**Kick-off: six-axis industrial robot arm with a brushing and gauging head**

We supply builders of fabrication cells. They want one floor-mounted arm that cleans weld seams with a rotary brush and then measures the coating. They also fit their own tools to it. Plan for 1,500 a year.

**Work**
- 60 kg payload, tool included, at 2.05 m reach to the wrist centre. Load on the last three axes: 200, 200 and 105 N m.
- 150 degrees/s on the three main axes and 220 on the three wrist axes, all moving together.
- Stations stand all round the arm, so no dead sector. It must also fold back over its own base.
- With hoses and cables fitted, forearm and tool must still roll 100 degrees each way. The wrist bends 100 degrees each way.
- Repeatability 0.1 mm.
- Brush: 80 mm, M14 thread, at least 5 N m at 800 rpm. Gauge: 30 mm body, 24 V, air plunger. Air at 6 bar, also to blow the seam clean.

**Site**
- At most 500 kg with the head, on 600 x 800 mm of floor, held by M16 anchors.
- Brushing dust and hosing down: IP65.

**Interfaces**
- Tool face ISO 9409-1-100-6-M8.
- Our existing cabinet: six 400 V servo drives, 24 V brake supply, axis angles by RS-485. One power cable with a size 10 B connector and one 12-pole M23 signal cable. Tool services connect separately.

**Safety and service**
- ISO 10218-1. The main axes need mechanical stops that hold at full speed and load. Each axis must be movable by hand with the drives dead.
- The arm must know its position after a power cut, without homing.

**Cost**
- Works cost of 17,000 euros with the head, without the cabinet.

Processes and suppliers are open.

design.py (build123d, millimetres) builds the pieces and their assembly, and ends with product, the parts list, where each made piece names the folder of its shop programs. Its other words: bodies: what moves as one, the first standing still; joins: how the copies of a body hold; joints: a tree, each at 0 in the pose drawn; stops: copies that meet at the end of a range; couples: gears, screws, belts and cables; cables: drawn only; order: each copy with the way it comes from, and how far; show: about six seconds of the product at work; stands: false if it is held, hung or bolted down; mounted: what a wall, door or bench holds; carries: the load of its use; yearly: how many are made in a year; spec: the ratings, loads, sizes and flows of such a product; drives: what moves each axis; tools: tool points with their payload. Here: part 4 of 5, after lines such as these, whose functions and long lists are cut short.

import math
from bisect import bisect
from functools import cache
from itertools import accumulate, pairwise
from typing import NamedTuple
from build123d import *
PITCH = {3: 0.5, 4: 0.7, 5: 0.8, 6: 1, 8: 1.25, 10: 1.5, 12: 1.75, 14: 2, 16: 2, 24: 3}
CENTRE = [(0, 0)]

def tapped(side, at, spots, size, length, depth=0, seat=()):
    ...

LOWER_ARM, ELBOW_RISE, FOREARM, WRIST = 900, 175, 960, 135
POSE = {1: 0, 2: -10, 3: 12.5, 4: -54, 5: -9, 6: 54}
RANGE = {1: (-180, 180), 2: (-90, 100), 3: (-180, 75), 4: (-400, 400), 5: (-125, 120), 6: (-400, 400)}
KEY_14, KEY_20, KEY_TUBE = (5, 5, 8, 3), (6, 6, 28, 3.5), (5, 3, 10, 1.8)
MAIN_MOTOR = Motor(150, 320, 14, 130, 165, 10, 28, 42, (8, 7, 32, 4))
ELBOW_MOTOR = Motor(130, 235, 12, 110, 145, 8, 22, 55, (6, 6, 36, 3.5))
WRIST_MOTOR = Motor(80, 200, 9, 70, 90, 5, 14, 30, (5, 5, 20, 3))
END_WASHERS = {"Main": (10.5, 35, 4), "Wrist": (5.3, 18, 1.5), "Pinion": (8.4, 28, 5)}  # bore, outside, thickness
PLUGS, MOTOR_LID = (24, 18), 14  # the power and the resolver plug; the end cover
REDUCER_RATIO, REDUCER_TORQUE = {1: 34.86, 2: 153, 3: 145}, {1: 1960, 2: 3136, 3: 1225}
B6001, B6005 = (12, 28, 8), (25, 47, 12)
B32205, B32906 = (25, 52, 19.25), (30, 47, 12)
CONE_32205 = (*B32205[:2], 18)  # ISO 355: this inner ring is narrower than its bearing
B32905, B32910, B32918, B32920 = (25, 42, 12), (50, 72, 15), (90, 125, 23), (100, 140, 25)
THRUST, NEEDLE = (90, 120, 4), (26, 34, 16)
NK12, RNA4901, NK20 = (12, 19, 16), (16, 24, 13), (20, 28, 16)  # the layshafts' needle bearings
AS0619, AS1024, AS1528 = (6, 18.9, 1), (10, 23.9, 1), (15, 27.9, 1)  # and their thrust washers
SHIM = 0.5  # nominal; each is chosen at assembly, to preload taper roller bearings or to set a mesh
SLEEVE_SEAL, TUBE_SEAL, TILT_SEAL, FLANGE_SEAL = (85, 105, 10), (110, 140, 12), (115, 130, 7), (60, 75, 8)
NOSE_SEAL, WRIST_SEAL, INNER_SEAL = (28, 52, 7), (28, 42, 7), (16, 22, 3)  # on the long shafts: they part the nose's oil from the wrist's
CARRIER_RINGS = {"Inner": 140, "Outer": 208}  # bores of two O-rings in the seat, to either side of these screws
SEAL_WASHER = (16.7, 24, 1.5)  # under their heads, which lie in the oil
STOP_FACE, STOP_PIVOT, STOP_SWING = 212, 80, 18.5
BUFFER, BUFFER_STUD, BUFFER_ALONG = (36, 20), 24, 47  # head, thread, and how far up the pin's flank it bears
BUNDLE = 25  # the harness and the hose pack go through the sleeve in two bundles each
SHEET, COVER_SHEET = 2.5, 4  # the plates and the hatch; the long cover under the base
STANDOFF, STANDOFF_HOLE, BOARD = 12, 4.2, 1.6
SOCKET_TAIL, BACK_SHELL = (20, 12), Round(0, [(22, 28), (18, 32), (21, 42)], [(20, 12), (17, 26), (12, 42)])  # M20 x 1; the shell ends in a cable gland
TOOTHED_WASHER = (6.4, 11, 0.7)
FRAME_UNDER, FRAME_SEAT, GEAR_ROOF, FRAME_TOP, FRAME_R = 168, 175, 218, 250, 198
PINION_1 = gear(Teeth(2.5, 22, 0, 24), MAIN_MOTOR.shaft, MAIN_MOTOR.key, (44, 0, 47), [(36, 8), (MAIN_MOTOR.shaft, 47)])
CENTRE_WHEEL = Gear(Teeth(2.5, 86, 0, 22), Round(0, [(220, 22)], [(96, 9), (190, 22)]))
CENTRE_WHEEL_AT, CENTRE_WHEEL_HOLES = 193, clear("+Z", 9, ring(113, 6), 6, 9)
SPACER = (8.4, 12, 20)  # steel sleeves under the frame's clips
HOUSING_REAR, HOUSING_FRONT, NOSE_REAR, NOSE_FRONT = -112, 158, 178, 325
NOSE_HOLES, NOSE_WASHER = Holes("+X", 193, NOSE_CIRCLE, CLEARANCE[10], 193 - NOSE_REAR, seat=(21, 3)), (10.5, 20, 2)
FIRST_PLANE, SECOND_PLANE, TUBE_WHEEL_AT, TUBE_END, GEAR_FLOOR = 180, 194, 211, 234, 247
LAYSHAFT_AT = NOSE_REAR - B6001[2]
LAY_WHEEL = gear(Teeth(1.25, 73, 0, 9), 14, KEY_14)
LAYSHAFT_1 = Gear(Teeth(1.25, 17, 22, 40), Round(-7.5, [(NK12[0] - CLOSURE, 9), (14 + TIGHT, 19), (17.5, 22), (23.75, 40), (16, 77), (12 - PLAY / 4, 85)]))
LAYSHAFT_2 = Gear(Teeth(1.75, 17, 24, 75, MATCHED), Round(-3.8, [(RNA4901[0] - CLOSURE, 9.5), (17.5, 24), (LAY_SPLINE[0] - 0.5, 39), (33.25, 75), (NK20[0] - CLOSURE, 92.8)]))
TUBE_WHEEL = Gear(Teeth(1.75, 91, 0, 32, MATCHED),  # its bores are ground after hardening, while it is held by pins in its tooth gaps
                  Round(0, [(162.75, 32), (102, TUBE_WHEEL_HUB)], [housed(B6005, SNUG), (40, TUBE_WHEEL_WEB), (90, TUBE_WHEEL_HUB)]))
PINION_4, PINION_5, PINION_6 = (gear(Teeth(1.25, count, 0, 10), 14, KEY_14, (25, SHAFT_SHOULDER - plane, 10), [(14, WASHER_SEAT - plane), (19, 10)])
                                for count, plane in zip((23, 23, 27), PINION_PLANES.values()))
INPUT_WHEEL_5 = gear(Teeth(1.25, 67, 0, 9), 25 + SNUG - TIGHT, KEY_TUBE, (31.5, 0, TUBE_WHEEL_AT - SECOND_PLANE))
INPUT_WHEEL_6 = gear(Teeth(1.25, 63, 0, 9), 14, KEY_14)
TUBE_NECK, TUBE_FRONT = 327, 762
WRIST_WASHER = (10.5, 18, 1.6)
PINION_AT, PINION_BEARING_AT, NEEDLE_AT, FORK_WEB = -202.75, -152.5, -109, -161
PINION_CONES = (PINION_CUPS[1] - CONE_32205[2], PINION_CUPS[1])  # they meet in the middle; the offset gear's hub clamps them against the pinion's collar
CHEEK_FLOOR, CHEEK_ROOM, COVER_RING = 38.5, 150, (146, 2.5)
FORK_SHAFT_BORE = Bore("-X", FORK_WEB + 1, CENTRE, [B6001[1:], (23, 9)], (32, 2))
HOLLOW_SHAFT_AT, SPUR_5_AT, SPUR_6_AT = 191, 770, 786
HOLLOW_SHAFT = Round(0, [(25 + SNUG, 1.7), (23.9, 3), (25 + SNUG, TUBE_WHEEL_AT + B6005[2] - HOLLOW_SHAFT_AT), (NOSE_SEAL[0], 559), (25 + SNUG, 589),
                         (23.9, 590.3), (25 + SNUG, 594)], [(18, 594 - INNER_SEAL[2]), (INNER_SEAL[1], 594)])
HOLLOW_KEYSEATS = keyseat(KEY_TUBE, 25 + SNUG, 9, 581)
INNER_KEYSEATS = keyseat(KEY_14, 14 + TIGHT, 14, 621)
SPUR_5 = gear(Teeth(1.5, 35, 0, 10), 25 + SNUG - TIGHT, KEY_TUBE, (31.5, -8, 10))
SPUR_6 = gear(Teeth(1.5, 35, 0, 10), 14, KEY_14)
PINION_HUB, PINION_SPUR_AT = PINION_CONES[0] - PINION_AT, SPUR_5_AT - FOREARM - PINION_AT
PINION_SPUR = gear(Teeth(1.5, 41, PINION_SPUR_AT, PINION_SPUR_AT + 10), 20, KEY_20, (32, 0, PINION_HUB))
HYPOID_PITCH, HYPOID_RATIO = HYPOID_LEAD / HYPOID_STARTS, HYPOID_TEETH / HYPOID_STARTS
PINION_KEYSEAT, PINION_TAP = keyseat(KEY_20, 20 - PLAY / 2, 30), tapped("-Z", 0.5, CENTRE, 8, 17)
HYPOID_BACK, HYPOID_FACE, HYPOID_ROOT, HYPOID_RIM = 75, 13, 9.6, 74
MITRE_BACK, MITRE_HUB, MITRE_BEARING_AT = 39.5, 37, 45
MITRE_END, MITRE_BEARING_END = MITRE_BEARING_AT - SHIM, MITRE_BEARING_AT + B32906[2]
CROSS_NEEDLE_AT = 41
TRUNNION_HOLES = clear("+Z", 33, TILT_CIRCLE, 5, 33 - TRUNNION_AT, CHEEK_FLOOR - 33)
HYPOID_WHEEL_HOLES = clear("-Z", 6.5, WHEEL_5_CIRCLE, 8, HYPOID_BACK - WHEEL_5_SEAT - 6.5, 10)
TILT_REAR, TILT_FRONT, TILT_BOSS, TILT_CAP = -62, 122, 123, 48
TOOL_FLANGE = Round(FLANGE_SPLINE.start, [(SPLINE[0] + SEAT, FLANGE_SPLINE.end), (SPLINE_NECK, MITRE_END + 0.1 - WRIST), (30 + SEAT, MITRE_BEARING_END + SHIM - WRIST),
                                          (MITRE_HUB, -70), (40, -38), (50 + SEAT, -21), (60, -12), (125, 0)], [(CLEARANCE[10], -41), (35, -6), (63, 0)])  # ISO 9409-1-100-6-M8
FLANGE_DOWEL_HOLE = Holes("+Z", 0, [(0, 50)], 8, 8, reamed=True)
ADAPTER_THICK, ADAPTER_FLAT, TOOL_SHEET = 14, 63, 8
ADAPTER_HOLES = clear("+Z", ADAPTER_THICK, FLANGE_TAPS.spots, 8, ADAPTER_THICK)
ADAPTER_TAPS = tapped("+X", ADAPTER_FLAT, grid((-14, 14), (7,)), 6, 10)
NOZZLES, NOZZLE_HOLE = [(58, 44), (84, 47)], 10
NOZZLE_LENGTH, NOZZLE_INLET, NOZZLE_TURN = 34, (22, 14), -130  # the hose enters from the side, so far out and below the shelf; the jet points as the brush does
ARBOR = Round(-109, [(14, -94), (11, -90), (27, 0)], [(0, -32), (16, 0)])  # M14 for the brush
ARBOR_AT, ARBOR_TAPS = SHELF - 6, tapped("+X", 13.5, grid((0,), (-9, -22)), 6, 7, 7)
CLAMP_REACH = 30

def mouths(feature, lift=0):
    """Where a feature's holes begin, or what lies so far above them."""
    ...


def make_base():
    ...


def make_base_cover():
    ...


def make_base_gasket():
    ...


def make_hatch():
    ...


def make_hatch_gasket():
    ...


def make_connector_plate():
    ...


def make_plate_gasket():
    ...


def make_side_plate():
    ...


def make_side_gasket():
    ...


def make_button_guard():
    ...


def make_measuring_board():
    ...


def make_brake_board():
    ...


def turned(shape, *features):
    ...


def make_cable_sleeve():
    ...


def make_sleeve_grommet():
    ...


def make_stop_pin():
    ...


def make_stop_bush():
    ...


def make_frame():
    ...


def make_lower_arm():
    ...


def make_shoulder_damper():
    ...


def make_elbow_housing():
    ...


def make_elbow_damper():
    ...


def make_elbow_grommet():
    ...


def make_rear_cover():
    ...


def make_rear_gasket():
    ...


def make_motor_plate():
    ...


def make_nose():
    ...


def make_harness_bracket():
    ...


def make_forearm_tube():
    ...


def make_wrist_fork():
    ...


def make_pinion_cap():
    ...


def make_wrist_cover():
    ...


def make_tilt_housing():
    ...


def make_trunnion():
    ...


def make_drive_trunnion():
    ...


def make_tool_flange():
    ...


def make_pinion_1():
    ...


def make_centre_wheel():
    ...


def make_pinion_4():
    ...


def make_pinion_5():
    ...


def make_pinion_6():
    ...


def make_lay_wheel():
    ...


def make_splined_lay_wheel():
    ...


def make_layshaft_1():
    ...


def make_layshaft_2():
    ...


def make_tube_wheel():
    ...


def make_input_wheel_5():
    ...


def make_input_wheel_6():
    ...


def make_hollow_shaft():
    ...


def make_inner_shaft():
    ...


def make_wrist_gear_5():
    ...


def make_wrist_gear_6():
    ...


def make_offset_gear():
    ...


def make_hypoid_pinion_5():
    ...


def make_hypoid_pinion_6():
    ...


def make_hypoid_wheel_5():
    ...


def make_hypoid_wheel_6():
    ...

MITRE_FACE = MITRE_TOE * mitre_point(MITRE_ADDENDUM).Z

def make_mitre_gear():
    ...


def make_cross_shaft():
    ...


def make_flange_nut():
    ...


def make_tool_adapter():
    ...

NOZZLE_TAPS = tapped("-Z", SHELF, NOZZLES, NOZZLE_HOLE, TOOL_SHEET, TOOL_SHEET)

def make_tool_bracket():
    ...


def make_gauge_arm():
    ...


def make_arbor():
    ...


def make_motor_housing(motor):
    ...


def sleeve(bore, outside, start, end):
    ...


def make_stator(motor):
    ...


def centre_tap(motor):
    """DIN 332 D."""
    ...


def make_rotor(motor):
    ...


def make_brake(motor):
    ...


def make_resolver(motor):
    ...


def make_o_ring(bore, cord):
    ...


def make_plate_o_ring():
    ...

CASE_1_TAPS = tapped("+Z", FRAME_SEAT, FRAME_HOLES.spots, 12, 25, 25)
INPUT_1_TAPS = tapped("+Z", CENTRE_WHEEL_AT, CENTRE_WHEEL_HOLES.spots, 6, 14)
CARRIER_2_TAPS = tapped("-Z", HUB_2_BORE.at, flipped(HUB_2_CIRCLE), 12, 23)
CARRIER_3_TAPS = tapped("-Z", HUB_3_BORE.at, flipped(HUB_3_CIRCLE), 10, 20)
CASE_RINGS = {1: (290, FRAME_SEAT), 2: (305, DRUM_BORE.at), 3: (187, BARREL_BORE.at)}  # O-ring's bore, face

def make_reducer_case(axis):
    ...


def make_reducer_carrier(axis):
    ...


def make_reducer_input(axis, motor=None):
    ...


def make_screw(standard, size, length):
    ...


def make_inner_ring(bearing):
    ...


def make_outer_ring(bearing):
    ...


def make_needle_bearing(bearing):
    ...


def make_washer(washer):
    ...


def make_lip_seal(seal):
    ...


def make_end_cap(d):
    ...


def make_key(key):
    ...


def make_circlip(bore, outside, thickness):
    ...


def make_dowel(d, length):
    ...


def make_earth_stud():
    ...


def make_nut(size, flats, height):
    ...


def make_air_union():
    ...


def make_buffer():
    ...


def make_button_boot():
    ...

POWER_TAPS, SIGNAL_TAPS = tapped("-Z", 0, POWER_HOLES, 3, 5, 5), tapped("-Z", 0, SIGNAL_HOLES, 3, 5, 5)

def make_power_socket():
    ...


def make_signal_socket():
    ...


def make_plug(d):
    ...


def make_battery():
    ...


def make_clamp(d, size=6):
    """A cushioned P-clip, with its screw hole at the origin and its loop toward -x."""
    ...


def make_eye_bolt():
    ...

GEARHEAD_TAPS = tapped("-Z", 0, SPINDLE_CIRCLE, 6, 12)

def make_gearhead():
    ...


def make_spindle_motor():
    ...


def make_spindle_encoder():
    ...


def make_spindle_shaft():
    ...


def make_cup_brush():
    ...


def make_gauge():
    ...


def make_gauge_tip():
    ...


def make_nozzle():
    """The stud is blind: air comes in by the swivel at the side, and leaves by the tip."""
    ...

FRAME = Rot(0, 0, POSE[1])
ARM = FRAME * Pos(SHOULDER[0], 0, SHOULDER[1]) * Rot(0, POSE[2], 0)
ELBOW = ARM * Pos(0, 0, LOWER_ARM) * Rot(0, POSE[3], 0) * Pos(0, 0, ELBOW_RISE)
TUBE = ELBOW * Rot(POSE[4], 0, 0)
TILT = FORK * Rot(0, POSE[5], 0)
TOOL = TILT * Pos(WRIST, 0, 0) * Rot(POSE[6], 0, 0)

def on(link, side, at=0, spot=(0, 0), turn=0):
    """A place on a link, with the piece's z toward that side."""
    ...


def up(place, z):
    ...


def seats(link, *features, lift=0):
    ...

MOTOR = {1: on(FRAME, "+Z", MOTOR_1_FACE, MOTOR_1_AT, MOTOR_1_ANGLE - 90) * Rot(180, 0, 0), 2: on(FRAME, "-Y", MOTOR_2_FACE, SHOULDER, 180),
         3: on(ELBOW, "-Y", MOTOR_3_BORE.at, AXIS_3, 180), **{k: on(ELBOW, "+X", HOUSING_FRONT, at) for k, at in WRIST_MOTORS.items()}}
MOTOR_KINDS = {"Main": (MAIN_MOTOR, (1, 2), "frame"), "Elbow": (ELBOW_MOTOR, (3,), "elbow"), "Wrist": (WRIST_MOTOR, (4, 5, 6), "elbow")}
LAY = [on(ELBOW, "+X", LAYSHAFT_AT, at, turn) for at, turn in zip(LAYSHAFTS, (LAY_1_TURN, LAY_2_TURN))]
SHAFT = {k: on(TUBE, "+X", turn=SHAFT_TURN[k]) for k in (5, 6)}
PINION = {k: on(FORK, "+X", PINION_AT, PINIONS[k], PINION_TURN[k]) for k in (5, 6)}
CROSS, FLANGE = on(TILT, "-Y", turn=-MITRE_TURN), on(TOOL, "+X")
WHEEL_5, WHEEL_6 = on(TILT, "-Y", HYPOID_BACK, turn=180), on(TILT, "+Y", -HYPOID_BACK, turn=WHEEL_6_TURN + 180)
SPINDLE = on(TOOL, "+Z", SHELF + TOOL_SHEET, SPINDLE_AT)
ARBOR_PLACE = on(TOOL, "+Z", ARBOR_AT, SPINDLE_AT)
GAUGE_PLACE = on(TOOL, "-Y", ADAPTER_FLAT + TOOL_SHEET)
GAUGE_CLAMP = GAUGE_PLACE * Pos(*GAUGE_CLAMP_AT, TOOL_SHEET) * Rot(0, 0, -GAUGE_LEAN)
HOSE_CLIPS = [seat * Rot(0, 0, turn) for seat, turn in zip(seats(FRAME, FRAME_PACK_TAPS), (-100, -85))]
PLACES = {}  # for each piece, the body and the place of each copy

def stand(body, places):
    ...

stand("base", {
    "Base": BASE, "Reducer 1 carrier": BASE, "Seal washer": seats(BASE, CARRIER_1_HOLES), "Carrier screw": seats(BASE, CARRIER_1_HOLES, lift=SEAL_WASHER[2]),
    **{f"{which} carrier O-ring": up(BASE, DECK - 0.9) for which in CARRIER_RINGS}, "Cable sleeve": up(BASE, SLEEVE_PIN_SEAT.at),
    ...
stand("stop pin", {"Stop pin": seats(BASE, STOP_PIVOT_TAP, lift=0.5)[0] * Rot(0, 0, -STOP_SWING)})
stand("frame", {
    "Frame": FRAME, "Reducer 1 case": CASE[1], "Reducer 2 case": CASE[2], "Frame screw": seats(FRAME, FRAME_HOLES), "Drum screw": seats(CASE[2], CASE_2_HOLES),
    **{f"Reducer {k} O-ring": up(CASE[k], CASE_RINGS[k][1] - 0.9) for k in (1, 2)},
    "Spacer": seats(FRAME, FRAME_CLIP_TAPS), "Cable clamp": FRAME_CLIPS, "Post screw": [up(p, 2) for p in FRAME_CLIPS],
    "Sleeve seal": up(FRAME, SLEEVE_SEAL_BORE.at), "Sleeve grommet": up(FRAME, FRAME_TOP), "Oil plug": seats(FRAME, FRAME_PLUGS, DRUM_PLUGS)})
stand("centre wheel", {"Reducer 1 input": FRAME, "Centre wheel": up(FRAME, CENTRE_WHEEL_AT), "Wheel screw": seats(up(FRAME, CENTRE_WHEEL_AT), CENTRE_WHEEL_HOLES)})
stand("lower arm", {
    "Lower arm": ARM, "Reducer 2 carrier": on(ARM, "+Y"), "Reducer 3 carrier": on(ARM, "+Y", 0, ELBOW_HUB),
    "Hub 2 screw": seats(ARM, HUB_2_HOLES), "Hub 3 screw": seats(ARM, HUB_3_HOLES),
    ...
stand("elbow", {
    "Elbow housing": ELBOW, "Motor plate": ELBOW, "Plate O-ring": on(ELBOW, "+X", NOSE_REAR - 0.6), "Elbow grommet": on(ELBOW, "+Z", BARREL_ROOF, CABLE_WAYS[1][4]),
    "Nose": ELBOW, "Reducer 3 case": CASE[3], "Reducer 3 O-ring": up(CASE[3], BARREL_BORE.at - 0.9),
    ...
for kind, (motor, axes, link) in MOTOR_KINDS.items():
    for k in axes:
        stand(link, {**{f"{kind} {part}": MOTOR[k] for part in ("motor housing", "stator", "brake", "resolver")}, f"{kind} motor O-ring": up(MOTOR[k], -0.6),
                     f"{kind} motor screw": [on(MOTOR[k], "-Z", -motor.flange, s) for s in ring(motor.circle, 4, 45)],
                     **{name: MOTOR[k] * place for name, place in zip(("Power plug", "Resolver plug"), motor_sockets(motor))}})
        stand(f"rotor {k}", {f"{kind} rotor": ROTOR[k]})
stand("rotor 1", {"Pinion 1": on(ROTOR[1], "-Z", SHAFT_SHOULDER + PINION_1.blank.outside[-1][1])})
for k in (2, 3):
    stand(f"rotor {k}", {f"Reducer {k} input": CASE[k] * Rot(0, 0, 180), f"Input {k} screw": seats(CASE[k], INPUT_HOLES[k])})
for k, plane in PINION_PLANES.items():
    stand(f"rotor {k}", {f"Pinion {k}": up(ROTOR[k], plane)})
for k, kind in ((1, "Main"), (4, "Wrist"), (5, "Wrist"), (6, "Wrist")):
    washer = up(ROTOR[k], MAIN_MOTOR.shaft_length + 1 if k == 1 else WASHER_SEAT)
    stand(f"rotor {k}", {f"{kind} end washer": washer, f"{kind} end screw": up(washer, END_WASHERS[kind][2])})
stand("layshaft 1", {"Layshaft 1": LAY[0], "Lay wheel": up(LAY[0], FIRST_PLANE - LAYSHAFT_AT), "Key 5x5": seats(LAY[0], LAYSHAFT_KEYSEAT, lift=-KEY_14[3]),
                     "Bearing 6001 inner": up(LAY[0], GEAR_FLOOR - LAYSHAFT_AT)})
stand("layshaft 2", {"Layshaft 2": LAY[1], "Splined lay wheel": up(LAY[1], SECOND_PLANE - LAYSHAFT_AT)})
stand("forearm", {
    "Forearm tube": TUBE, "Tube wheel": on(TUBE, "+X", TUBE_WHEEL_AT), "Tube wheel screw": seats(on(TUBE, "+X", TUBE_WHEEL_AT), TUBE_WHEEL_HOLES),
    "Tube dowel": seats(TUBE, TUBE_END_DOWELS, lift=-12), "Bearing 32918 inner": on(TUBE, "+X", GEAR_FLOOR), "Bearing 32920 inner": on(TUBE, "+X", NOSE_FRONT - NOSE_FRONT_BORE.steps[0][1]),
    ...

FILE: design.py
stand("shaft 5", {
    "Hollow shaft": up(SHAFT[5], HOLLOW_SHAFT_AT), "Input wheel 5": up(SHAFT[5], SECOND_PLANE), "Wrist gear 5": up(SHAFT[5], SPUR_5_AT),
    "Key 5x3": seats(up(SHAFT[5], HOLLOW_SHAFT_AT), HOLLOW_KEYSEATS, lift=-KEY_TUBE[3]), "Shaft circlip": [up(SHAFT[5], SECOND_PLANE - 1.2), up(SHAFT[5], SPUR_5_AT + SPUR_5.teeth.end)],
    "Bearing 6005 inner": [up(SHAFT[5], x) for x in (TUBE_WHEEL_AT, TUBE_FRONT - B6005[2])],
    "Inner oil seal": on(SHAFT[5], "-Z", HOLLOW_SHAFT_AT + HOLLOW_SHAFT.outside[-1][1])})
stand("shaft 6", {
    "Inner shaft": up(SHAFT[6], LAYSHAFT_AT), "Input wheel 6": up(SHAFT[6], FIRST_PLANE), "Wrist gear 6": up(SHAFT[6], SPUR_6_AT),
    "Key 5x5": seats(up(SHAFT[6], LAYSHAFT_AT), INNER_KEYSEATS, lift=-KEY_14[3]), "Bearing 6001 inner": [up(SHAFT[6], x) for x in (LAYSHAFT_AT, FOREARM + FORK_SHAFT_BORE.at)]})
for k in (5, 6):
    stand(f"pinion {k}", {
        f"Hypoid pinion {k}": PINION[k], "Offset gear": PINION[k] if k == 5 else on(PINION[k], "-Z", PINION_HUB), "Key 6x6": seats(PINION[k], PINION_KEYSEAT, lift=-KEY_20[3]),
        "Bearing 32205 inner": [up(PINION[k], x - PINION_AT) for x in PINION_CONES],
        "Pinion washer": on(PINION[k], "-Z"), "Pinion screw": on(PINION[k], "-Z", -END_WASHERS["Pinion"][2])})
TRUNNIONS, APEX = [on(TILT, side) for side in ("-Y", "+Y")], up(FLANGE, -WRIST)
stand("tilt", {
    "Tilt housing": TILT, "Hypoid wheel 5": WHEEL_5, "Hypoid screw": seats(WHEEL_5, HYPOID_WHEEL_HOLES), "Thrust cage": on(TILT, "+Y", HYPOID_BACK),
    "Bearing 32905 inner": on(TILT, "+Y", HYPOID_BACK + THRUST[2]), "Trunnion": TRUNNIONS[0], "Drive trunnion": TRUNNIONS[1],
    "Trunnion screw": [s for p in TRUNNIONS for s in seats(p, TRUNNION_HOLES)], "Bearing 32906 outer": [up(on(TILT, side), MITRE_BEARING_AT) for side in ("-Y", "+X")],
    "Bearing 32910 outer": on(TILT, "+X", TILT_FRONT - FLANGE_SEAL[2] - B32910[2]), "Flange seal": on(TILT, "+X", TILT_FRONT - FLANGE_SEAL[2]),
    "Housing cap": on(TILT, "-X", TILT_REAR + 7), "Needle bearing": up(TRUNNIONS[1], CROSS_NEEDLE_AT)})

stand("wheel 6", {
    "Hypoid wheel 6": WHEEL_6, "Cross shaft": CROSS, "Mitre gear": CROSS, "Thrust cage": up(CROSS, HYPOID_BACK), "Mitre shim": [up(CROSS, z) for z in (MITRE_END, MITRE_BEARING_END)],
    "Bearing 32905 inner": up(CROSS, HYPOID_BACK + THRUST[2]), "Bearing 32906 inner": up(CROSS, MITRE_BEARING_AT)})
stand("flange", {
    "Tool flange": FLANGE, "Mitre gear": APEX, "Flange shim": [up(APEX, z) for z in (MITRE_END, MITRE_BEARING_END)],
    "Bearing 32906 inner": up(APEX, MITRE_BEARING_AT), "Bearing 32910 inner": up(FLANGE, TOOL_FLANGE.outside[-3][1] - B32910[2]),
    "Flange nut": on(APEX, "-Z", MITRE_FACE), "Flange screw": up(FLANGE, TOOL_FLANGE.inside[0][1]), "Flange cap": up(FLANGE, -14),
    "Tool adapter": FLANGE, "Tool dowel": seats(FLANGE, FLANGE_DOWEL_HOLE, lift=-7), "Tool bracket": TOOL, "Tool screw": seats(FLANGE, ADAPTER_HOLES, lift=TOOL_SHEET),
    "Gearhead": SPINDLE, "Spindle motor": SPINDLE, "Spindle encoder": SPINDLE, "Spindle screw": seats(SPINDLE, GEARHEAD_TAPS, lift=TOOL_SHEET) + seats(FLANGE, ADAPTER_TAPS, lift=TOOL_SHEET),
    "Nozzle": [seat * Rot(0, 0, NOZZLE_TURN) for seat in seats(TOOL, NOZZLE_TAPS)], "Gauge arm": GAUGE_PLACE, "Gauge clamp": GAUGE_CLAMP, "Clamp screw": up(GAUGE_CLAMP, 2),
    **{name: on(GAUGE_CLAMP, "+Y", 0, (-CLAMP_REACH, 17.5)) for name in ("Gauge", "Gauge tip")}})
stand("brush", {
    "Spindle shaft": SPINDLE, "Arbor": ARBOR_PLACE, "Set screw": seats(ARBOR_PLACE, ARBOR_TAPS, lift=-0.5),
    "Cup brush": up(ARBOR_PLACE, ARBOR.outside[1][1])})
stand("frame", {"Cable clamp": HOSE_CLIPS, "Clamp screw": [up(p, 2) for p in HOSE_CLIPS]})

# Cap screws are class 12.9. All go in with thread locker, and those that reach oil with thread sealant; oil plugs are taper plugs
# In the aluminium castings, which are hardened to T6, they are tightened to 45 N m (M10), 28 (M8), 10 (M6) and 6 (M5)
# The flat joints of tube and fork, and of the tilt housing with its trunnions, are laid with flange sealant
SCREWS = {
    "Carrier screw": ("ISO4762", 16, 120), "Cover screw": ("ISO7380", 6, 12), "Board screw": ("ISO4762", 3, 8), "Socket screw": ("ISO4762", 3, 8),
    "Frame screw": ("ISO4762", 12, 55), "Drum screw": ("ISO4762", 12, 40), "Wheel screw": ("ISO4762", 6, 20), "Oil plug": ("ISO4026", 10, 10),
    "Hub 2 screw": ("ISO4762", 12, 55), "Hub 3 screw": ("ISO4762", 10, 45), "Clamp screw": ("ISO4762", 6, 10),
    "Barrel screw": ("ISO4762", 8, 25), "Nose screw": ("ISO4762", 10, 55), "Rear screw": ("ISO7380", 5, 12), "Main motor screw": ("ISO4762", 10, 30),
    "Elbow motor screw": ("ISO4762", 8, 25), "Wrist motor screw": ("ISO4762", 5, 16), "Wrist screw": ("ISO4762", 10, 45), "Cheek screw": ("ISO4762", 5, 12),
    "Cover plug": ("ISO7380", 6, 6), "Pinion screw": ("ISO4762", 8, 20), "Hypoid screw": ("ISO4762", 8, 25), "Trunnion screw": ("ISO4762", 5, 16),
    "Flange screw": ("ISO4762", 10, 80), "Tool screw": ("ISO4762", 8, 30), "Spindle screw": ("ISO4762", 6, 16), "Set screw": ("ISO4026", 6, 6),
    "Pack screw": ("ISO4762", 8, 12), "Pivot screw": ("ISO4762", 12, 55), "Post screw": ("ISO4762", 6, 30),
    "Input 2 screw": ("ISO4762", 10, 40), "Input 3 screw": ("ISO4762", 8, 40), "Plate screw": ("ISO4762", 6, 25), "Earth screw": ("ISO4762", 6, 10),
    "Main end screw": ("ISO7380", 10, 20), "Wrist end screw": ("ISO7380", 5, 10), "Guard screw": ("ISO4762", 3, 12), "Pinion cap screw": ("ISO4762", 5, 16),
    "Tube wheel screw": ("ISO4762", 8, 30), "Block screw": ("ISO4762", 6, 20)}


def copies(name, piece=None):
    piece = make_screw(*SCREWS[name]) if piece is None else piece
    return [place * piece for _, place in PLACES[name]]


if __name__ == "__main__":
    assembly = Compound(children=[
        *copies("Base", make_base()),  # Base
        *copies("Reducer 1 carrier", make_reducer_carrier(1)),  # Reducer 1 carrier
        *copies("Cable sleeve", make_cable_sleeve()),  # Cable sleeve
        *copies("Base cover", make_base_cover()),  # Base cover
        *copies("Base gasket", make_base_gasket()),  # Base gasket
        *copies("Connector plate", make_connector_plate()),  # Connector plate
        *copies("Plate gasket", make_plate_gasket()),  # Plate gasket
        *copies("Side plate", make_side_plate()),  # Side plate
        *copies("Side gasket", make_side_gasket()),  # Side gasket
        *copies("Inner carrier O-ring", make_o_ring(CARRIER_RINGS["Inner"], 3)),  # Inner carrier O-ring
        *copies("Outer carrier O-ring", make_o_ring(CARRIER_RINGS["Outer"], 3)),  # Outer carrier O-ring
        *copies("Seal washer", make_washer(SEAL_WASHER)),  # Seal washer
        *copies("Sleeve pin", make_dowel(4, 12)),  # Sleeve pin
        *copies("Sleeve grommet", make_sleeve_grommet()),  # Sleeve grommet
        *copies("Hatch", make_hatch()),  # Hatch
        *copies("Hatch gasket", make_hatch_gasket()),  # Hatch gasket
        *copies("Sleeve O-ring", make_o_ring(84, 2.5)),  # Sleeve O-ring
        *copies("Cable clamp", make_clamp(BUNDLE)),  # Cable clamp
        *copies("Standoff", sleeve(3, STANDOFF_HOLE, 0, STANDOFF)),  # Standoff
        *copies("Measuring board", make_measuring_board()),  # Measuring board
        *copies("Brake board", make_brake_board()),  # Brake board
        *copies("Battery", make_battery()),  # Battery
        *copies("Button boot", make_button_boot()),  # Button boot
        *copies("Power socket", make_power_socket()),  # Power socket
        *copies("Signal socket", make_signal_socket()),  # Signal socket
        *copies("Spindle socket", make_signal_socket()),  # Spindle socket
        *copies("Back shell", turned(BACK_SHELL)),  # Back shell
        *copies("Button guard", make_button_guard()),  # Button guard
        *copies("Toothed washer", make_washer(TOOTHED_WASHER)),  # Toothed washer
        *copies("Earth stud", make_earth_stud()),  # Earth stud
        *copies("Earth nut", make_nut(4, 7, 3.2)),  # Earth nut
        *copies("Air union", make_air_union()),  # Air union
        *copies("Union nut", make_nut(10, 16, 5)),  # Union nut
        *copies("Buffer", make_buffer()),  # Buffer
        *copies("Stop bush", make_stop_bush()),  # Stop bush
        *copies("Stop pin", make_stop_pin()),  # Stop pin
        *copies("Frame", make_frame()),  # Frame
        *copies("Reducer 1 case", make_reducer_case(1)),  # Reducer 1 case
        *copies("Reducer 2 case", make_reducer_case(2)),  # Reducer 2 case
        *copies("Reducer 1 O-ring", make_o_ring(CASE_RINGS[1][0], 3)),  # Reducer 1 O-ring
        *copies("Reducer 2 O-ring", make_o_ring(CASE_RINGS[2][0], 3)),  # Reducer 2 O-ring
        *copies("Spacer", sleeve(*SPACER[:2], 0, SPACER[2])),  # Spacer
        *copies("Sleeve seal", make_lip_seal(SLEEVE_SEAL)),  # Sleeve seal
        *copies("Reducer 1 input", make_reducer_input(1)),  # Reducer 1 input
        *copies("Centre wheel", make_centre_wheel()),  # Centre wheel
        *copies("Lower arm", make_lower_arm()),  # Lower arm
        *copies("Reducer 2 carrier", make_reducer_carrier(2)),  # Reducer 2 carrier
        *copies("Reducer 3 carrier", make_reducer_carrier(3)),  # Reducer 3 carrier
        *copies("Shoulder damper", make_shoulder_damper()),  # Shoulder damper
        *copies("Elbow housing", make_elbow_housing()),  # Elbow housing
        *copies("Motor plate", make_motor_plate()),  # Motor plate
        *copies("Plate O-ring", make_plate_o_ring()),  # Plate O-ring
        *copies("Elbow grommet", make_elbow_grommet()),  # Elbow grommet
        *copies("Nose", make_nose()),  # Nose
        *copies("Reducer 3 case", make_reducer_case(3)),  # Reducer 3 case
        *copies("Reducer 3 O-ring", make_o_ring(CASE_RINGS[3][0], 3)),  # Reducer 3 O-ring
        *copies("Nose dowel", make_dowel(8, 40)),  # Nose dowel
        *copies("Nose washer", make_washer(NOSE_WASHER)),  # Nose washer
        *copies("Needle bearing 12", make_needle_bearing(NK12)),  # Needle bearing 12
        *copies("Needle bearing 16", make_needle_bearing(RNA4901)),  # Needle bearing 16
        *copies("Needle bearing 20", make_needle_bearing(NK20)),  # Needle bearing 20
        *copies("Small lay washer", make_washer(AS0619)),  # Small lay washer
        *copies("Rear lay washer", make_washer(AS1024)),  # Rear lay washer
        *copies("Front lay washer", make_washer(AS1528)),  # Front lay washer
        *copies("Rear cover", make_rear_cover()),  # Rear cover
        *copies("Rear gasket", make_rear_gasket()),  # Rear gasket
        *copies("Elbow damper", make_elbow_damper()),  # Elbow damper
        *copies("Eye bolt", make_eye_bolt()),  # Eye bolt
        *copies("Harness bracket", make_harness_bracket()),  # Harness bracket
        *copies("Clamp nut", make_nut(6, 10, 5.2)),  # Clamp nut
        *copies("Bearing 6001 outer", make_outer_ring(B6001)),  # Bearing 6001 outer
        *copies("Bearing 32918 outer", make_outer_ring(B32918)),  # Bearing 32918 outer
        *copies("Bearing 32920 outer", make_outer_ring(B32920)),  # Bearing 32920 outer
        *copies("Tube seal", make_lip_seal(TUBE_SEAL)),  # Tube seal
        *copies("Pack clamp", make_clamp(37, 8)),  # Pack clamp
        *copies("Main motor housing", make_motor_housing(MAIN_MOTOR)),  # Main motor housing
        *copies("Main stator", make_stator(MAIN_MOTOR)),  # Main stator
        *copies("Main brake", make_brake(MAIN_MOTOR)),  # Main brake
        *copies("Main resolver", make_resolver(MAIN_MOTOR)),  # Main resolver
        *copies("Main motor O-ring", make_o_ring(MAIN_MOTOR.spigot + 2, 2)),  # Main motor O-ring
        *copies("Power plug", make_plug(PLUGS[0])),  # Power plug
        *copies("Resolver plug", make_plug(PLUGS[1])),  # Resolver plug
        *copies("Main rotor", make_rotor(MAIN_MOTOR)),  # Main rotor
        *copies("Elbow motor housing", make_motor_housing(ELBOW_MOTOR)),  # Elbow motor housing
        *copies("Elbow stator", make_stator(ELBOW_MOTOR)),  # Elbow stator
        *copies("Elbow brake", make_brake(ELBOW_MOTOR)),  # Elbow brake
        *copies("Elbow resolver", make_resolver(ELBOW_MOTOR)),  # Elbow resolver
        *copies("Elbow motor O-ring", make_o_ring(ELBOW_MOTOR.spigot + 2, 2)),  # Elbow motor O-ring
        *copies("Elbow rotor", make_rotor(ELBOW_MOTOR)),  # Elbow rotor
        *copies("Wrist motor housing", make_motor_housing(WRIST_MOTOR)),  # Wrist motor housing
        *copies("Wrist stator", make_stator(WRIST_MOTOR)),  # Wrist stator
        *copies("Wrist brake", make_brake(WRIST_MOTOR)),  # Wrist brake
        *copies("Wrist resolver", make_resolver(WRIST_MOTOR)),  # Wrist resolver
        *copies("Wrist motor O-ring", make_o_ring(WRIST_MOTOR.spigot + 2, 2)),  # Wrist motor O-ring
        *copies("Wrist rotor", make_rotor(WRIST_MOTOR)),  # Wrist rotor
        *copies("Pinion 1", make_pinion_1()),  # Pinion 1
        *copies("Reducer 2 input", make_reducer_input(2, MAIN_MOTOR)),  # Reducer 2 input
        *copies("Reducer 3 input", make_reducer_input(3, ELBOW_MOTOR)),  # Reducer 3 input
        *copies("Pinion 4", make_pinion_4()),  # Pinion 4
        *copies("Pinion 5", make_pinion_5()),  # Pinion 5
        *copies("Pinion 6", make_pinion_6()),  # Pinion 6
        *copies("Main end washer", make_washer(END_WASHERS["Main"])),  # Main end washer
        *copies("Wrist end washer", make_washer(END_WASHERS["Wrist"])),  # Wrist end washer
        *copies("Layshaft 1", make_layshaft_1()),  # Layshaft 1
        *copies("Lay wheel", make_lay_wheel()),  # Lay wheel
        *copies("Key 5x5", make_key(KEY_14)),  # Key 5x5
        *copies("Bearing 6001 inner", make_inner_ring(B6001)),  # Bearing 6001 inner
        *copies("Layshaft 2", make_layshaft_2()),  # Layshaft 2
        *copies("Splined lay wheel", make_splined_lay_wheel()),  # Splined lay wheel
        *copies("Forearm tube", make_forearm_tube()),  # Forearm tube
        *copies("Tube wheel", make_tube_wheel()),  # Tube wheel
        *copies("Tube dowel", make_dowel(8, 24)),  # Tube dowel
        *copies("Bearing 32918 inner", make_inner_ring(B32918)),  # Bearing 32918 inner
        *copies("Bearing 32920 inner", make_inner_ring(B32920)),  # Bearing 32920 inner
        *copies("Bearing 6005 outer", make_outer_ring(B6005)),  # Bearing 6005 outer
        *copies("Wrist fork", make_wrist_fork()),  # Wrist fork
        *copies("Wrist dowel", make_dowel(6, 16)),  # Wrist dowel
        *copies("Wrist washer", make_washer(WRIST_WASHER)),  # Wrist washer
        *copies("Bearing 32205 outer", make_outer_ring(B32205)),  # Bearing 32205 outer
        *copies("Nose oil seal", make_lip_seal(NOSE_SEAL)),  # Nose oil seal
        *copies("Wrist oil seal", make_lip_seal(WRIST_SEAL)),  # Wrist oil seal
        *copies("Inner oil seal", make_lip_seal(INNER_SEAL)),  # Inner oil seal
        *copies("Needle bearing", make_needle_bearing(NEEDLE)),  # Needle bearing
        *copies("Tube shim", sleeve(90.1, 110, 0, SHIM)),  # Tube shim
        *copies("Cover shim", sleeve(35, 41.8, 0, SHIM)),  # Cover shim
        *copies("Mesh shim", sleeve(*THRUST[:2], 0, SHIM)),  # Mesh shim
        *copies("Pinion shim", sleeve(42, 51.8, 0, SHIM)),  # Pinion shim
        *copies("Pinion cap", make_pinion_cap()),  # Pinion cap
        *copies("Tilt seal", make_lip_seal(TILT_SEAL)),  # Tilt seal
        *copies("Wrist cover", make_wrist_cover()),  # Wrist cover
        *copies("Cover O-ring", make_o_ring(*COVER_RING)),  # Cover O-ring
        *copies("Thrust washer", sleeve(*THRUST[:2], THRUST[2], THRUST[2] + 1)),  # Thrust washer
        *copies("Bearing 32905 outer", make_outer_ring(B32905)),  # Bearing 32905 outer
        *copies("Hollow shaft", make_hollow_shaft()),  # Hollow shaft
        *copies("Input wheel 5", make_input_wheel_5()),  # Input wheel 5
        *copies("Wrist gear 5", make_wrist_gear_5()),  # Wrist gear 5
        *copies("Key 5x3", make_key(KEY_TUBE)),  # Key 5x3
        *copies("Shaft circlip", make_circlip(23.9, 30, 1.2)),  # Shaft circlip
        *copies("Bearing 6005 inner", make_inner_ring(B6005)),  # Bearing 6005 inner
        *copies("Inner shaft", make_inner_shaft()),  # Inner shaft
        *copies("Input wheel 6", make_input_wheel_6()),  # Input wheel 6
        *copies("Wrist gear 6", make_wrist_gear_6()),  # Wrist gear 6
        *copies("Hypoid pinion 5", make_hypoid_pinion_5()),  # Hypoid pinion 5
        *copies("Offset gear", make_offset_gear()),  # Offset gear
        *copies("Key 6x6", make_key(KEY_20)),  # Key 6x6
        *copies("Bearing 32205 inner", make_inner_ring(CONE_32205)),  # Bearing 32205 inner
        *copies("Pinion washer", make_washer(END_WASHERS["Pinion"])),  # Pinion washer
        *copies("Hypoid pinion 6", make_hypoid_pinion_6()),  # Hypoid pinion 6
        *copies("Tilt housing", make_tilt_housing()),  # Tilt housing
        *copies("Hypoid wheel 5", make_hypoid_wheel_5()),  # Hypoid wheel 5
        *copies("Thrust cage", sleeve(*THRUST[:2], 0, THRUST[2] - 0.02)),  # Thrust cage
        *copies("Bearing 32905 inner", make_inner_ring(B32905)),  # Bearing 32905 inner
        *copies("Trunnion", make_trunnion()),  # Trunnion
        *copies("Drive trunnion", make_drive_trunnion()),  # Drive trunnion
        *copies("Bearing 32906 outer", make_outer_ring(B32906)),  # Bearing 32906 outer
        *copies("Bearing 32906 inner", make_inner_ring(B32906)),  # Bearing 32906 inner
        *copies("Bearing 32910 outer", make_outer_ring(B32910)),  # Bearing 32910 outer
        *copies("Flange seal", make_lip_seal(FLANGE_SEAL)),  # Flange seal
        *copies("Housing cap", make_end_cap(TILT_CAP)),  # Housing cap
        *copies("Hypoid wheel 6", make_hypoid_wheel_6()),  # Hypoid wheel 6
        *copies("Mitre gear", make_mitre_gear()),  # Mitre gear
        *copies("Mitre shim", sleeve(30.1, MITRE_HUB, 0, SHIM)),  # Mitre shim
        *copies("Cross shaft", make_cross_shaft()),  # Cross shaft
        *copies("Tool flange", make_tool_flange()),  # Tool flange
        *copies("Bearing 32910 inner", make_inner_ring(B32910)),  # Bearing 32910 inner
        *copies("Flange shim", sleeve(30.1, MITRE_HUB, 0, SHIM)),  # Flange shim
        *copies("Flange nut", make_flange_nut()),  # Flange nut
        *copies("Flange cap", make_end_cap(35)),  # Flange cap
        *copies("Tool adapter", make_tool_adapter()),  # Tool adapter
        *copies("Tool dowel", make_dowel(8, 20)),  # Tool dowel
        *copies("Tool bracket", make_tool_bracket()),  # Tool bracket
        *copies("Gearhead", make_gearhead()),  # Gearhead
        *copies("Spindle motor", make_spindle_motor()),  # Spindle motor
        *copies("Spindle encoder", make_spindle_encoder()),  # Spindle encoder
        *copies("Nozzle", make_nozzle()),  # Nozzle
        *copies("Gauge arm", make_gauge_arm()),  # Gauge arm
        *copies("Gauge clamp", make_clamp(30)),  # Gauge clamp
        *copies("Gauge", make_gauge()),  # Gauge
        *copies("Gauge tip", make_gauge_tip()),  # Gauge tip
        *copies("Spindle shaft", make_spindle_shaft()),  # Spindle shaft
        *copies("Arbor", make_arbor()),  # Arbor
        *copies("Cup brush", make_cup_brush()),  # Cup brush
        *copies("Carrier screw"),  # Carrier screw
        *copies("Clamp screw"),  # Clamp screw
        *copies("Cover screw"),  # Cover screw
        *copies("Board screw"),  # Board screw
        *copies("Socket screw"),  # Socket screw
        *copies("Pivot screw"),  # Pivot screw
        *copies("Frame screw"),  # Frame screw
        *copies("Drum screw"),  # Drum screw
        *copies("Post screw"),  # Post screw
        *copies("Oil plug"),  # Oil plug
        *copies("Wheel screw"),  # Wheel screw
        *copies("Hub 2 screw"),  # Hub 2 screw
        *copies("Hub 3 screw"),  # Hub 3 screw
        *copies("Barrel screw"),  # Barrel screw
        *copies("Nose screw"),  # Nose screw
        *copies("Rear screw"),  # Rear screw
        *copies("Pack screw"),  # Pack screw
        *copies("Main motor screw"),  # Main motor screw
        *copies("Elbow motor screw"),  # Elbow motor screw
        *copies("Wrist motor screw"),  # Wrist motor screw
        *copies("Input 2 screw"),  # Input 2 screw
        *copies("Input 3 screw"),  # Input 3 screw
        *copies("Wrist screw"),  # Wrist screw
        *copies("Cheek screw"),  # Cheek screw
        *copies("Cover plug"),  # Cover plug
        *copies("Pinion screw"),  # Pinion screw
        *copies("Hypoid screw"),  # Hypoid screw
        *copies("Trunnion screw"),  # Trunnion screw
        *copies("Flange screw"),  # Flange screw
        *copies("Tool screw"),  # Tool screw
        *copies("Spindle screw"),  # Spindle screw
        *copies("Set screw"),  # Set screw
        *copies("Plate screw"),  # Plate screw
        *copies("Earth screw"),  # Earth screw
        *copies("Main end screw"),  # Main end screw
        *copies("Wrist end screw"),  # Wrist end screw
        *copies("Guard screw"),  # Guard screw
        *copies("Pinion cap screw"),  # Pinion cap screw
        *copies("Tube wheel screw"),  # Tube wheel screw
        *copies("Block screw"),  # Block screw
    ])

# ---------------------------------------------------------------- the product
WHITE, GREY, STEEL, BLACK = "#d9d7cc paint", "#6f717a paint", "steel", "black rubber"
GEAR_STEEL, IRON, CAST_ALLOY = "case-hardening steel 16MnCr5", "ductile iron", "aluminium A356"
MADE = {
    "Base": (IRON, GREY), "Base cover": ("mild steel S235", GREY), "Hatch": ("steel DC01", GREY), "Connector plate": ("steel DC01", GREY),
    "Measuring board": ("FR4", "green plastic"), "Brake board": ("FR4", "green plastic"), "Cable sleeve": ("steel C45", STEEL),
    "Stop pin": ("structural steel S355", "zinc steel"), "Stop bush": ("steel C45", "zinc steel"), "Button guard": ("aluminium 5052-H32", "aluminium"),
    "Rear cover": ("ABS V0", "#d9d7cc plastic"), "Harness bracket": ("steel DC01", WHITE),
    **dict.fromkeys(("Base gasket", "Hatch gasket", "Plate gasket", "Rear gasket", "Side gasket"), ("foam", BLACK)),
    **dict.fromkeys(("Sleeve grommet", "Elbow grommet"), ("rubber NBR", BLACK)),
    "Side plate": ("steel DC01", GREY),
    **dict.fromkeys(("Frame", "Lower arm", "Forearm tube", "Tilt housing"), (IRON, WHITE)),
    **dict.fromkeys(("Elbow housing", "Nose", "Wrist fork"), (CAST_ALLOY, WHITE)),
    **dict.fromkeys(("Motor plate", "Wrist cover"), ("aluminium 6061-T6", WHITE)),
    **dict.fromkeys(("Pinion 1", "Centre wheel", "Pinion 4", "Pinion 5", "Pinion 6", "Lay wheel", "Layshaft 1", "Layshaft 2", "Tube wheel", "Input wheel 5",
                     "Input wheel 6", "Wrist gear 5", "Wrist gear 6", "Offset gear", "Hypoid pinion 5", "Hypoid pinion 6", "Hypoid wheel 5",
                     "Hypoid wheel 6", "Mitre gear", "Cross shaft", "Splined lay wheel"), (GEAR_STEEL, STEEL)),
    "Pinion cap": ("structural steel S355", STEEL), "Flange nut": ("alloy steel 42CrMo4", STEEL),
    **dict.fromkeys(("Hollow shaft", "Inner shaft", "Trunnion", "Drive trunnion", "Tool flange", "Arbor"), ("alloy steel 42CrMo4", STEEL)),
    "Tool adapter": ("aluminium 6061-T6", "#3a3b38 paint"), "Tool bracket": ("aluminium 5052-H32", "aluminium"), "Gauge arm": ("aluminium 7075-T6", "black paint"),
    **dict.fromkeys(("Shoulder damper", "Elbow damper"), ("TPU", BLACK))}


def threads(*features):
    return [{"male": False, "d": f.d, "pitch": PITCH[f.d], "from": a.position, "to": b.position} for f in features for a, b in zip(mouths(f), mouths(f, -f.thread))]


def stud(d, length):
    return [{"male": True, "d": d, "pitch": PITCH[d], "from": [0, 0, 0], "to": [0, 0, -length]}]


def tail_thread(male, start, end):
    return [{"male": male, "d": SOCKET_TAIL[0], "pitch": 1, "from": [0, 0, start], "to": [0, 0, end]}]


def bought(name, grams, finish=STEEL, material="steel", **more):
    return {"bought": name, "grams": grams, "finish": finish, "material": material, **more}


def rubber(name, grams, **more):
    return bought(name, grams, BLACK, "rubber FKM", **more)


REDUCER_NAMES = {k: "hollow " * (k == 1) + f"cycloidal reducer {ratio}:1, {REDUCER_TORQUE[k]} N m, with main bearings and seal" for k, ratio in REDUCER_RATIO.items()}
MOTOR_RATINGS = {  # name; grams of housing, stator, rotor, brake and resolver; continuous stall and peak N m
    "Main": ("AC servo motor 150 mm 400 V 5 kW 4500 rpm with 24 V brake and resolver", (4200, 7000, 3600, 1900, 300), 24, 55),
    "Elbow": ("AC servo motor 130 mm 400 V 3 kW 4500 rpm with 24 V brake and resolver", (2500, 3900, 1900, 1200, 250), 10, 26),
    "Wrist": ("AC servo motor 80 mm 400 V 1.6 kW 4500 rpm with 24 V brake and resolver", (1100, 1900, 900, 550, 150), 4.8, 14)}
SPINDLE_NAME, GAUGE_NAME = "servo gear motor 230 V 750 W, planetary 3:1", "coating thickness gauge probe 24 V with air plunger"
PIECES = {
    **{name: {"folder": name.lower().replace(" ", "_"), "material": material, "finish": finish} for name, (material, finish) in MADE.items()},
    **{name: {"bought": f"{standard} M{size}x{length}"} for name, (standard, size, length) in SCREWS.items()},
    "Reducer 1 case": bought(REDUCER_NAMES[1], 21000, threads=threads(CASE_1_TAPS)), "Reducer 1 carrier": bought(REDUCER_NAMES[1], 28000),
    "Reducer 1 input": bought(REDUCER_NAMES[1], 2400, threads=threads(INPUT_1_TAPS)),
    "Reducer 2 case": bought(REDUCER_NAMES[2], 14000, "#55534f paint"), "Reducer 2 carrier": bought(REDUCER_NAMES[2], 29500, threads=threads(CARRIER_2_TAPS)),
    "Reducer 2 input": bought(REDUCER_NAMES[2], 650),
    "Reducer 3 case": bought(REDUCER_NAMES[3], 5000, "#55534f paint"), "Reducer 3 carrier": bought(REDUCER_NAMES[3], 9500, threads=threads(CARRIER_3_TAPS)),
    "Reducer 3 input": bought(REDUCER_NAMES[3], 420),
    **{f"Reducer {k} O-ring": {"bought": f"ORING {bore}x3"} for k, (bore, _) in CASE_RINGS.items()},
    **{f"{kind} motor O-ring": {"bought": f"ORING {motor.spigot + 2}x2"} for kind, (motor, _, _) in MOTOR_KINDS.items()},
    **{f"{kind} {part}": bought(name, mass, finish) for kind, (name, grams, _, _) in MOTOR_RATINGS.items()
       for part, mass, finish in zip(("motor housing", "stator", "rotor", "brake", "resolver"), grams, (WHITE, "copper", STEEL, "blackened steel", "brass"))},
    **{f"Bearing {size} {part}": {"bought": f"BEARING {size}"} for size in (6001, 6005) for part in ("inner", "outer")},
    **{f"Bearing {size} {part}": bought(f"{kind} bearing {size}", round(grams * share)) for part, share in (("inner", 0.35), ("outer", 0.65)) for size, kind, grams in (
        (32205, "steep-angle taper roller", 190), (32905, "taper roller", 64), (32906, "taper roller", 74),
        (32910, "taper roller", 190), (32918, "taper roller", 820), (32920, "taper roller", 1140))},
    "Thrust cage": bought("needle thrust bearing AXK 90120 with washer AS 90120", 92), "Thrust washer": bought("needle thrust bearing AXK 90120 with washer AS 90120", 38),
    "Needle bearing": bought("needle roller bearing NK 26/16", 36), "Tube shim": bought("shim washer DIN 988 90x110x0.5", 12),
    "Needle bearing 12": bought("needle roller bearing NK 12/16", 16), "Needle bearing 16": bought("needle roller bearing RNA 4901", 17),
    "Needle bearing 20": bought("needle roller bearing NK 20/16", 27), "Small lay washer": bought("hardened thrust washer AS 0619", 2),
    "Rear lay washer": bought("hardened thrust washer AS 1024", 3), "Front lay washer": bought("hardened thrust washer AS 1528", 3),
    "Flange shim": bought("bearing shim washer 30x37x0.5", 2), "Mitre shim": bought("bearing shim washer 30x37x0.5", 2), "Cover shim": bought("bearing shim washer 35x42x0.5", 2),
    "Pinion shim": bought("shim washer DIN 988 42x52x0.5", 3), "Mesh shim": bought("bearing shim washer 90x120x0.5", 19),
    **{name: rubber("lip seal DIN 3760 {}x{}x{} FKM".format(*seal), seal[1] / 2)
       for name, seal in (("Sleeve seal", SLEEVE_SEAL), ("Tube seal", TUBE_SEAL), ("Tilt seal", TILT_SEAL), ("Flange seal", FLANGE_SEAL),
                          ("Nose oil seal", NOSE_SEAL), ("Wrist oil seal", WRIST_SEAL))},
    "Inner oil seal": rubber("lip seal G {}x{}x{} FKM".format(*INNER_SEAL), 2),
    **{f"Key {w}x{h}": bought(f"parallel key DIN 6885 {w}x{h}x{length}", w * h * length / 140) for w, h, length, _ in (KEY_14, KEY_20, KEY_TUBE)},
    "Sleeve pin": {"bought": "ISO2338 4x12"}, "Sleeve O-ring": {"bought": "ORING 84x2.5"}, "Plate O-ring": rubber("O-ring 220x2 FKM", 4),
    **{f"{which} carrier O-ring": {"bought": f"ORING {bore}x3"} for which, bore in CARRIER_RINGS.items()},
    "Seal washer": bought("hardened sealing washer M16 16.7x24x1.5 with a bonded lip", 2),
    "Cover O-ring": {"bought": "ORING {}x{}".format(*COVER_RING)}, "Housing cap": rubber(f"end cap {TILT_CAP}x7 FKM", 19), "Flange cap": rubber("end cap 35x7 FKM", 11),
    "Nose dowel": {"bought": "ISO2338 8x40"}, "Wrist dowel": {"bought": "ISO2338 6x16"}, "Tool dowel": {"bought": "ISO2338 8x20"}, "Tube dowel": {"bought": "ISO2338 8x24"},
    "Standoff": {"bought": f"STANDOFF M3x{STANDOFF}"},
    "Shaft circlip": bought("retaining clip DIN 471 25x1.2", 2, material="spring steel", flexible=True),
    "Earth stud": {"bought": "STUD M4x10"}, "Earth nut": {"bought": "ISO4032 M4"}, "Clamp nut": {"bought": "ISO4032 M6"}, "Union nut": {"bought": "ISO4035 M10"},
    "Air union": bought("bulkhead union M10 with push-in fittings", 22, "brass", "brass", threads=stud(NOZZLE_HOLE, 14)),
    "Pack clamp": bought("P-clip DIN 3016 37 mm", 40, "zinc steel"),
    **{name: bought("hardened shaft end washer {}x{}x{}".format(*END_WASHERS[name.split()[0]]), grams)
       for name, grams in (("Pinion washer", 22), ("Main end washer", 27), ("Wrist end washer", 3))},
    "Nose washer": {"bought": "ISO7089 M10"}, "Toothed washer": bought("serrated earthing washer DIN 6798 A M6", 0.3, "zinc steel"),
    "Wrist washer": bought("hardened washer ISO 7092 M10", 2),
    "Buffer": bought("steel stop bolt M24 class 12.9 with a polyurethane-lined head 36x20", 220, BLACK, threads=stud(BUFFER_STUD, BUFFER_STUD)),
    "Spacer": bought("spacer sleeve 8.4x12x20", 9, "zinc steel"),
    "Eye bolt": bought("lifting eye bolt DIN 580 M10", 110, "blackened steel", threads=stud(10, 17)), "Button boot": rubber("push-button sealing boot 10 mm", 1),
    "Power socket": bought("heavy-duty panel socket size 10 B, 400 V, 6 poles of 40 A, 8 of 16 A, 17 of 10 A and earth", 190, "aluminium", "aluminium",
                           threads=threads(POWER_TAPS)),
    "Signal socket": bought("M23 flange socket, 12 poles", 45, "nickel", "brass", threads=threads(SIGNAL_TAPS) + tail_thread(True, -SHEET, -SOCKET_TAIL[1])),
    "Spindle socket": bought("M23 flange power socket, 6 poles 630 V 28 A, with earth", 55, "nickel", "brass",
                             threads=threads(SIGNAL_TAPS) + tail_thread(True, -SHEET, -SOCKET_TAIL[1])),
    "Back shell": bought("M23 back shell IP67 with cable gland for 7 to 12 mm", 45, "nickel", "brass", threads=tail_thread(False, 0, SOCKET_TAIL[1])),
    "Power plug": bought("keyed M23 power plug, 8 poles 630 V 30 A", 60, "nickel", "brass"), "Resolver plug": bought("keyed M17 signal plug, 8 poles", 30, "nickel", "brass"),

    "Battery": bought("lithium battery pack 3.6 V 7.2 Ah, primary, with fuse and protection diode", 70, "black plastic", "ABS"),
    "Cable clamp": bought("P-clip DIN 3016 25 mm", 30, "zinc steel"), "Gauge clamp": bought("P-clip DIN 3016 30 mm", 34, "blackened steel"),
    "Gearhead": bought(SPINDLE_NAME, 2600, "#a9a89b paint", threads=threads(GEARHEAD_TAPS)), "Spindle motor": bought(SPINDLE_NAME, 2300, "#c9cbc8 paint"),
    "Spindle encoder": bought(SPINDLE_NAME, 120, "black plastic", "ABS"), "Spindle shaft": bought(SPINDLE_NAME, 300),
    "Cup brush": bought("wire cup brush 80 mm M14", 280, "blackened steel", threads=threads(tapped("+Z", 0, CENTRE, 14, 18))),
    "Gauge": bought(GAUGE_NAME, 110, "white plastic", "aluminium"), "Gauge tip": bought(GAUGE_NAME, 25, "black plastic", "aluminium"),
    "Nozzle": bought("blow-off nozzle M10 with swivel push-in elbow", 20, "brass", "brass", threads=stud(NOZZLE_HOLE, TOOL_SHEET))}
for kind, (motor, _, _) in MOTOR_KINDS.items():
    PIECES[f"{kind} rotor"]["threads"] = threads(centre_tap(motor))


def every(name, *numbers):
    """The copies of a piece: all, or those with these numbers."""
    return [f"{name}-{k}" for k in numbers or range(1, len(PLACES[name]) + 1)]


def one(*names):
    return [name if name.rpartition("-")[2].isdigit() else f"{name}-1" for name in names]


BODIES = {}
for name, places in PLACES.items():
    for copy, (body, _) in zip(every(name), places):
        BODIES.setdefault(body, []).append(copy)
MOTOR_OF = {k: (kind, axes.index(k) + 1) for kind, (_, axes, _) in MOTOR_KINDS.items() for k in axes}


def motor_part(k, part):
    return "{} {}-{}".format(MOTOR_OF[k][0], part, MOTOR_OF[k][1])


BEARING_SEATS = {  # each bearing's shaft and housing; None where the ring slides
    6001: [(None, "Nose"), ("Inner shaft", None), ("Inner shaft", None)], 6005: [("Hollow shaft", "Tube wheel"), ("Hollow shaft", "Forearm tube")],
    32205: [(f"Hypoid pinion {k}", "Wrist fork") for k in (5, 5, 6, 6)],
    32905: [("Hypoid wheel 5", "Wrist cover-1"), ("Cross shaft", "Wrist cover-2")], 32906: [("Cross shaft", "Trunnion"), ("Tool flange", "Tilt housing")],
    32910: [("Tool flange", "Tilt housing")], 32918: [("Forearm tube", "Nose")], 32920: [("Forearm tube", "Nose")]}
# Dowels, seals, end caps, needle rings and clinch fasteners are drawn at nominal size; their makers' oversize gives the grip
# Pinions are drawn onto their motors by the shaft's centre thread. Plugs aren't pressed but locked by their coupling nuts
PRESSED = [
    *((f"Bearing {size} {part}-{k}", seat) for size, pairs in BEARING_SEATS.items() for k, pair in enumerate(pairs, 1) for part, seat in zip(("inner", "outer"), pair) if seat),
    *((f"Pinion {k}", motor_part(k, "rotor")) for k in (1, 4, 5, 6)),
    ("Lay wheel", "Layshaft 1"), ("Splined lay wheel", "Layshaft 2"), ("Input wheel 6", "Inner shaft"), ("Wrist gear 6", "Inner shaft"),
    ("Hypoid wheel 6", "Cross shaft"), ("Mitre gear-1", "Cross shaft"), ("Mitre gear-2", "Tool flange"), ("Needle bearing-5", "Drive trunnion"),
    ("Needle bearing 12", "Motor plate"), ("Needle bearing 16", "Motor plate"), ("Needle bearing 20", "Nose"), ("Tube wheel", "Forearm tube"),
    ("Nose oil seal", "Forearm tube"), ("Wrist oil seal", "Forearm tube"), ("Inner oil seal", "Hollow shaft"),
    ("Sleeve seal", "Frame"), ("Tube seal", "Nose"), ("Tilt seal-1", "Wrist fork"), ("Tilt seal-2", "Wrist fork"), ("Flange seal", "Tilt housing"),
    ("Input wheel 5", "Hollow shaft"), ("Wrist gear 5", "Hollow shaft"), *((needles, "Wrist fork") for needles in every("Needle bearing", 1, 2, 3, 4)),
    ("Housing cap", "Tilt housing"), ("Flange cap", "Tool flange"), ("Tool dowel", "Tool adapter"), ("Sleeve pin", "Base"), ("Earth stud", "Connector plate"),
    ("Sleeve grommet", "Frame"), ("Elbow grommet", "Elbow housing"),
    *((dowel, "Nose") for dowel in every("Nose dowel")), *((dowel, "Forearm tube") for dowel in every("Wrist dowel") + every("Tube dowel")),
    *((post, "Hatch" if k < 8 else "Connector plate") for k, post in enumerate(every("Standoff"))),
    *((f"{plug} plug-{k}", motor_part(k, "motor housing")) for plug in ("Power", "Resolver") for k in MOTOR)]


def way(place, side="+Z"):
    return [round(v, 9) for v in on(place, side).z_axis.direction]


def point(place, *at):
    return [round(v, 4) for v in (place * Pos(*at or (0, 0, 0))).position]


def hinge(name, parent, child, place, side="+Z", **more):
    return {"name": name, "type": "hinge", "on": parent, "moves": child, "at": point(place), "axis": way(place, side), **more}


LINKS = ["base", "frame", "lower arm", "elbow", "forearm", "tilt", "flange"]
AXES = {1: (up(FRAME, FRAME_UNDER), "+Z"), 2: (ARM, "+Y"), 3: (up(ELBOW, -ELBOW_RISE), "+Y"), 4: (TUBE * Pos(NOSE_FRONT, 0, 0), "+X"), 5: (TILT, "+Y"), 6: (TOOL, "+X")}
JOINTS = [
    *(hinge(f"axis {k}", LINKS[k - 1], LINKS[k], *AXES[k], range=[end - POSE[k] for end in RANGE[k]]) for k in AXES),
    hinge("spindle", "flange", "brush", SPINDLE), hinge("centre wheel", "frame", "centre wheel", up(FRAME, CENTRE_WHEEL_AT)),
    *(hinge(f"rotor {k}", "frame" if k < 3 else "elbow", f"rotor {k}", MOTOR[k]) for k in MOTOR),
    *(hinge(f"layshaft {k}", "elbow", f"layshaft {k}", LAY[k - 1]) for k in (1, 2)),
    *(hinge(f"shaft {k}", "forearm", f"shaft {k}", up(SHAFT[k], TUBE_FRONT)) for k in (5, 6)),
    *(hinge(f"pinion {k}", "forearm", f"pinion {k}", PINION[k]) for k in (5, 6)),
    hinge("wheel 6", "tilt", "wheel 6", TILT, "+Y"),
    # The frame's lug tips the pin from either side, so that axis 1 passes 180 before the pin meets a buffer; its weight leaves it lying on that one
    hinge("stop pin", "base", "stop pin", Pos(STOP_FACE, 0, STOP_PIVOT), "+X", range=[0, 2 * STOP_SWING], holds_by="load")]


def step(wheel, pinion):
    return wheel.teeth.count / pinion.teeth.count


def couple(follows, drive, ratio, *between, **more):
    return {"follows": follows, "drive": drive, "ratio": ratio, "between": one(*between), **more}


# A couple takes one drive. In truth rotors 5 and 6 also turn with axis 4, and pinion 6 with axis 5; the controller adds these turns
COUPLES = [
    couple("centre wheel", "axis 1", -REDUCER_RATIO[1], "Reducer 1 input", "Reducer 1 carrier", unit=True),
    couple("rotor 1", "centre wheel", step(CENTRE_WHEEL, PINION_1), "Pinion 1", "Centre wheel"),
    couple("rotor 2", "axis 2", -REDUCER_RATIO[2], "Reducer 2 input", "Reducer 2 carrier", unit=True),
    couple("rotor 3", "axis 3", REDUCER_RATIO[3], "Reducer 3 input", "Reducer 3 carrier", unit=True),
    couple("layshaft 2", "axis 4", -step(TUBE_WHEEL, LAYSHAFT_2), "Layshaft 2", "Tube wheel"),
    couple("layshaft 1", "layshaft 2", -step(LAY_WHEEL, LAYSHAFT_1), "Layshaft 1", "Splined lay wheel"),
    couple("rotor 4", "layshaft 1", -step(LAY_WHEEL, PINION_4), "Pinion 4", "Lay wheel"),
    couple("pinion 5", "axis 5", HYPOID_RATIO, "Hypoid pinion 5", "Hypoid wheel 5"),
    couple("shaft 5", "pinion 5", -step(PINION_SPUR, SPUR_5), "Wrist gear 5", "Offset gear-1"),
    couple("rotor 5", "shaft 5", -step(INPUT_WHEEL_5, PINION_5), "Pinion 5", "Input wheel 5"),
    couple("wheel 6", "axis 6", 1, "Mitre gear-1", "Mitre gear-2"),
    couple("pinion 6", "wheel 6", -HYPOID_RATIO, "Hypoid pinion 6", "Hypoid wheel 6"),
    couple("shaft 6", "pinion 6", -step(PINION_SPUR, SPUR_6), "Wrist gear 6", "Offset gear-2"),
    couple("rotor 6", "shaft 6", -step(INPUT_WHEEL_6, PINION_6), "Pinion 6", "Input wheel 6")]
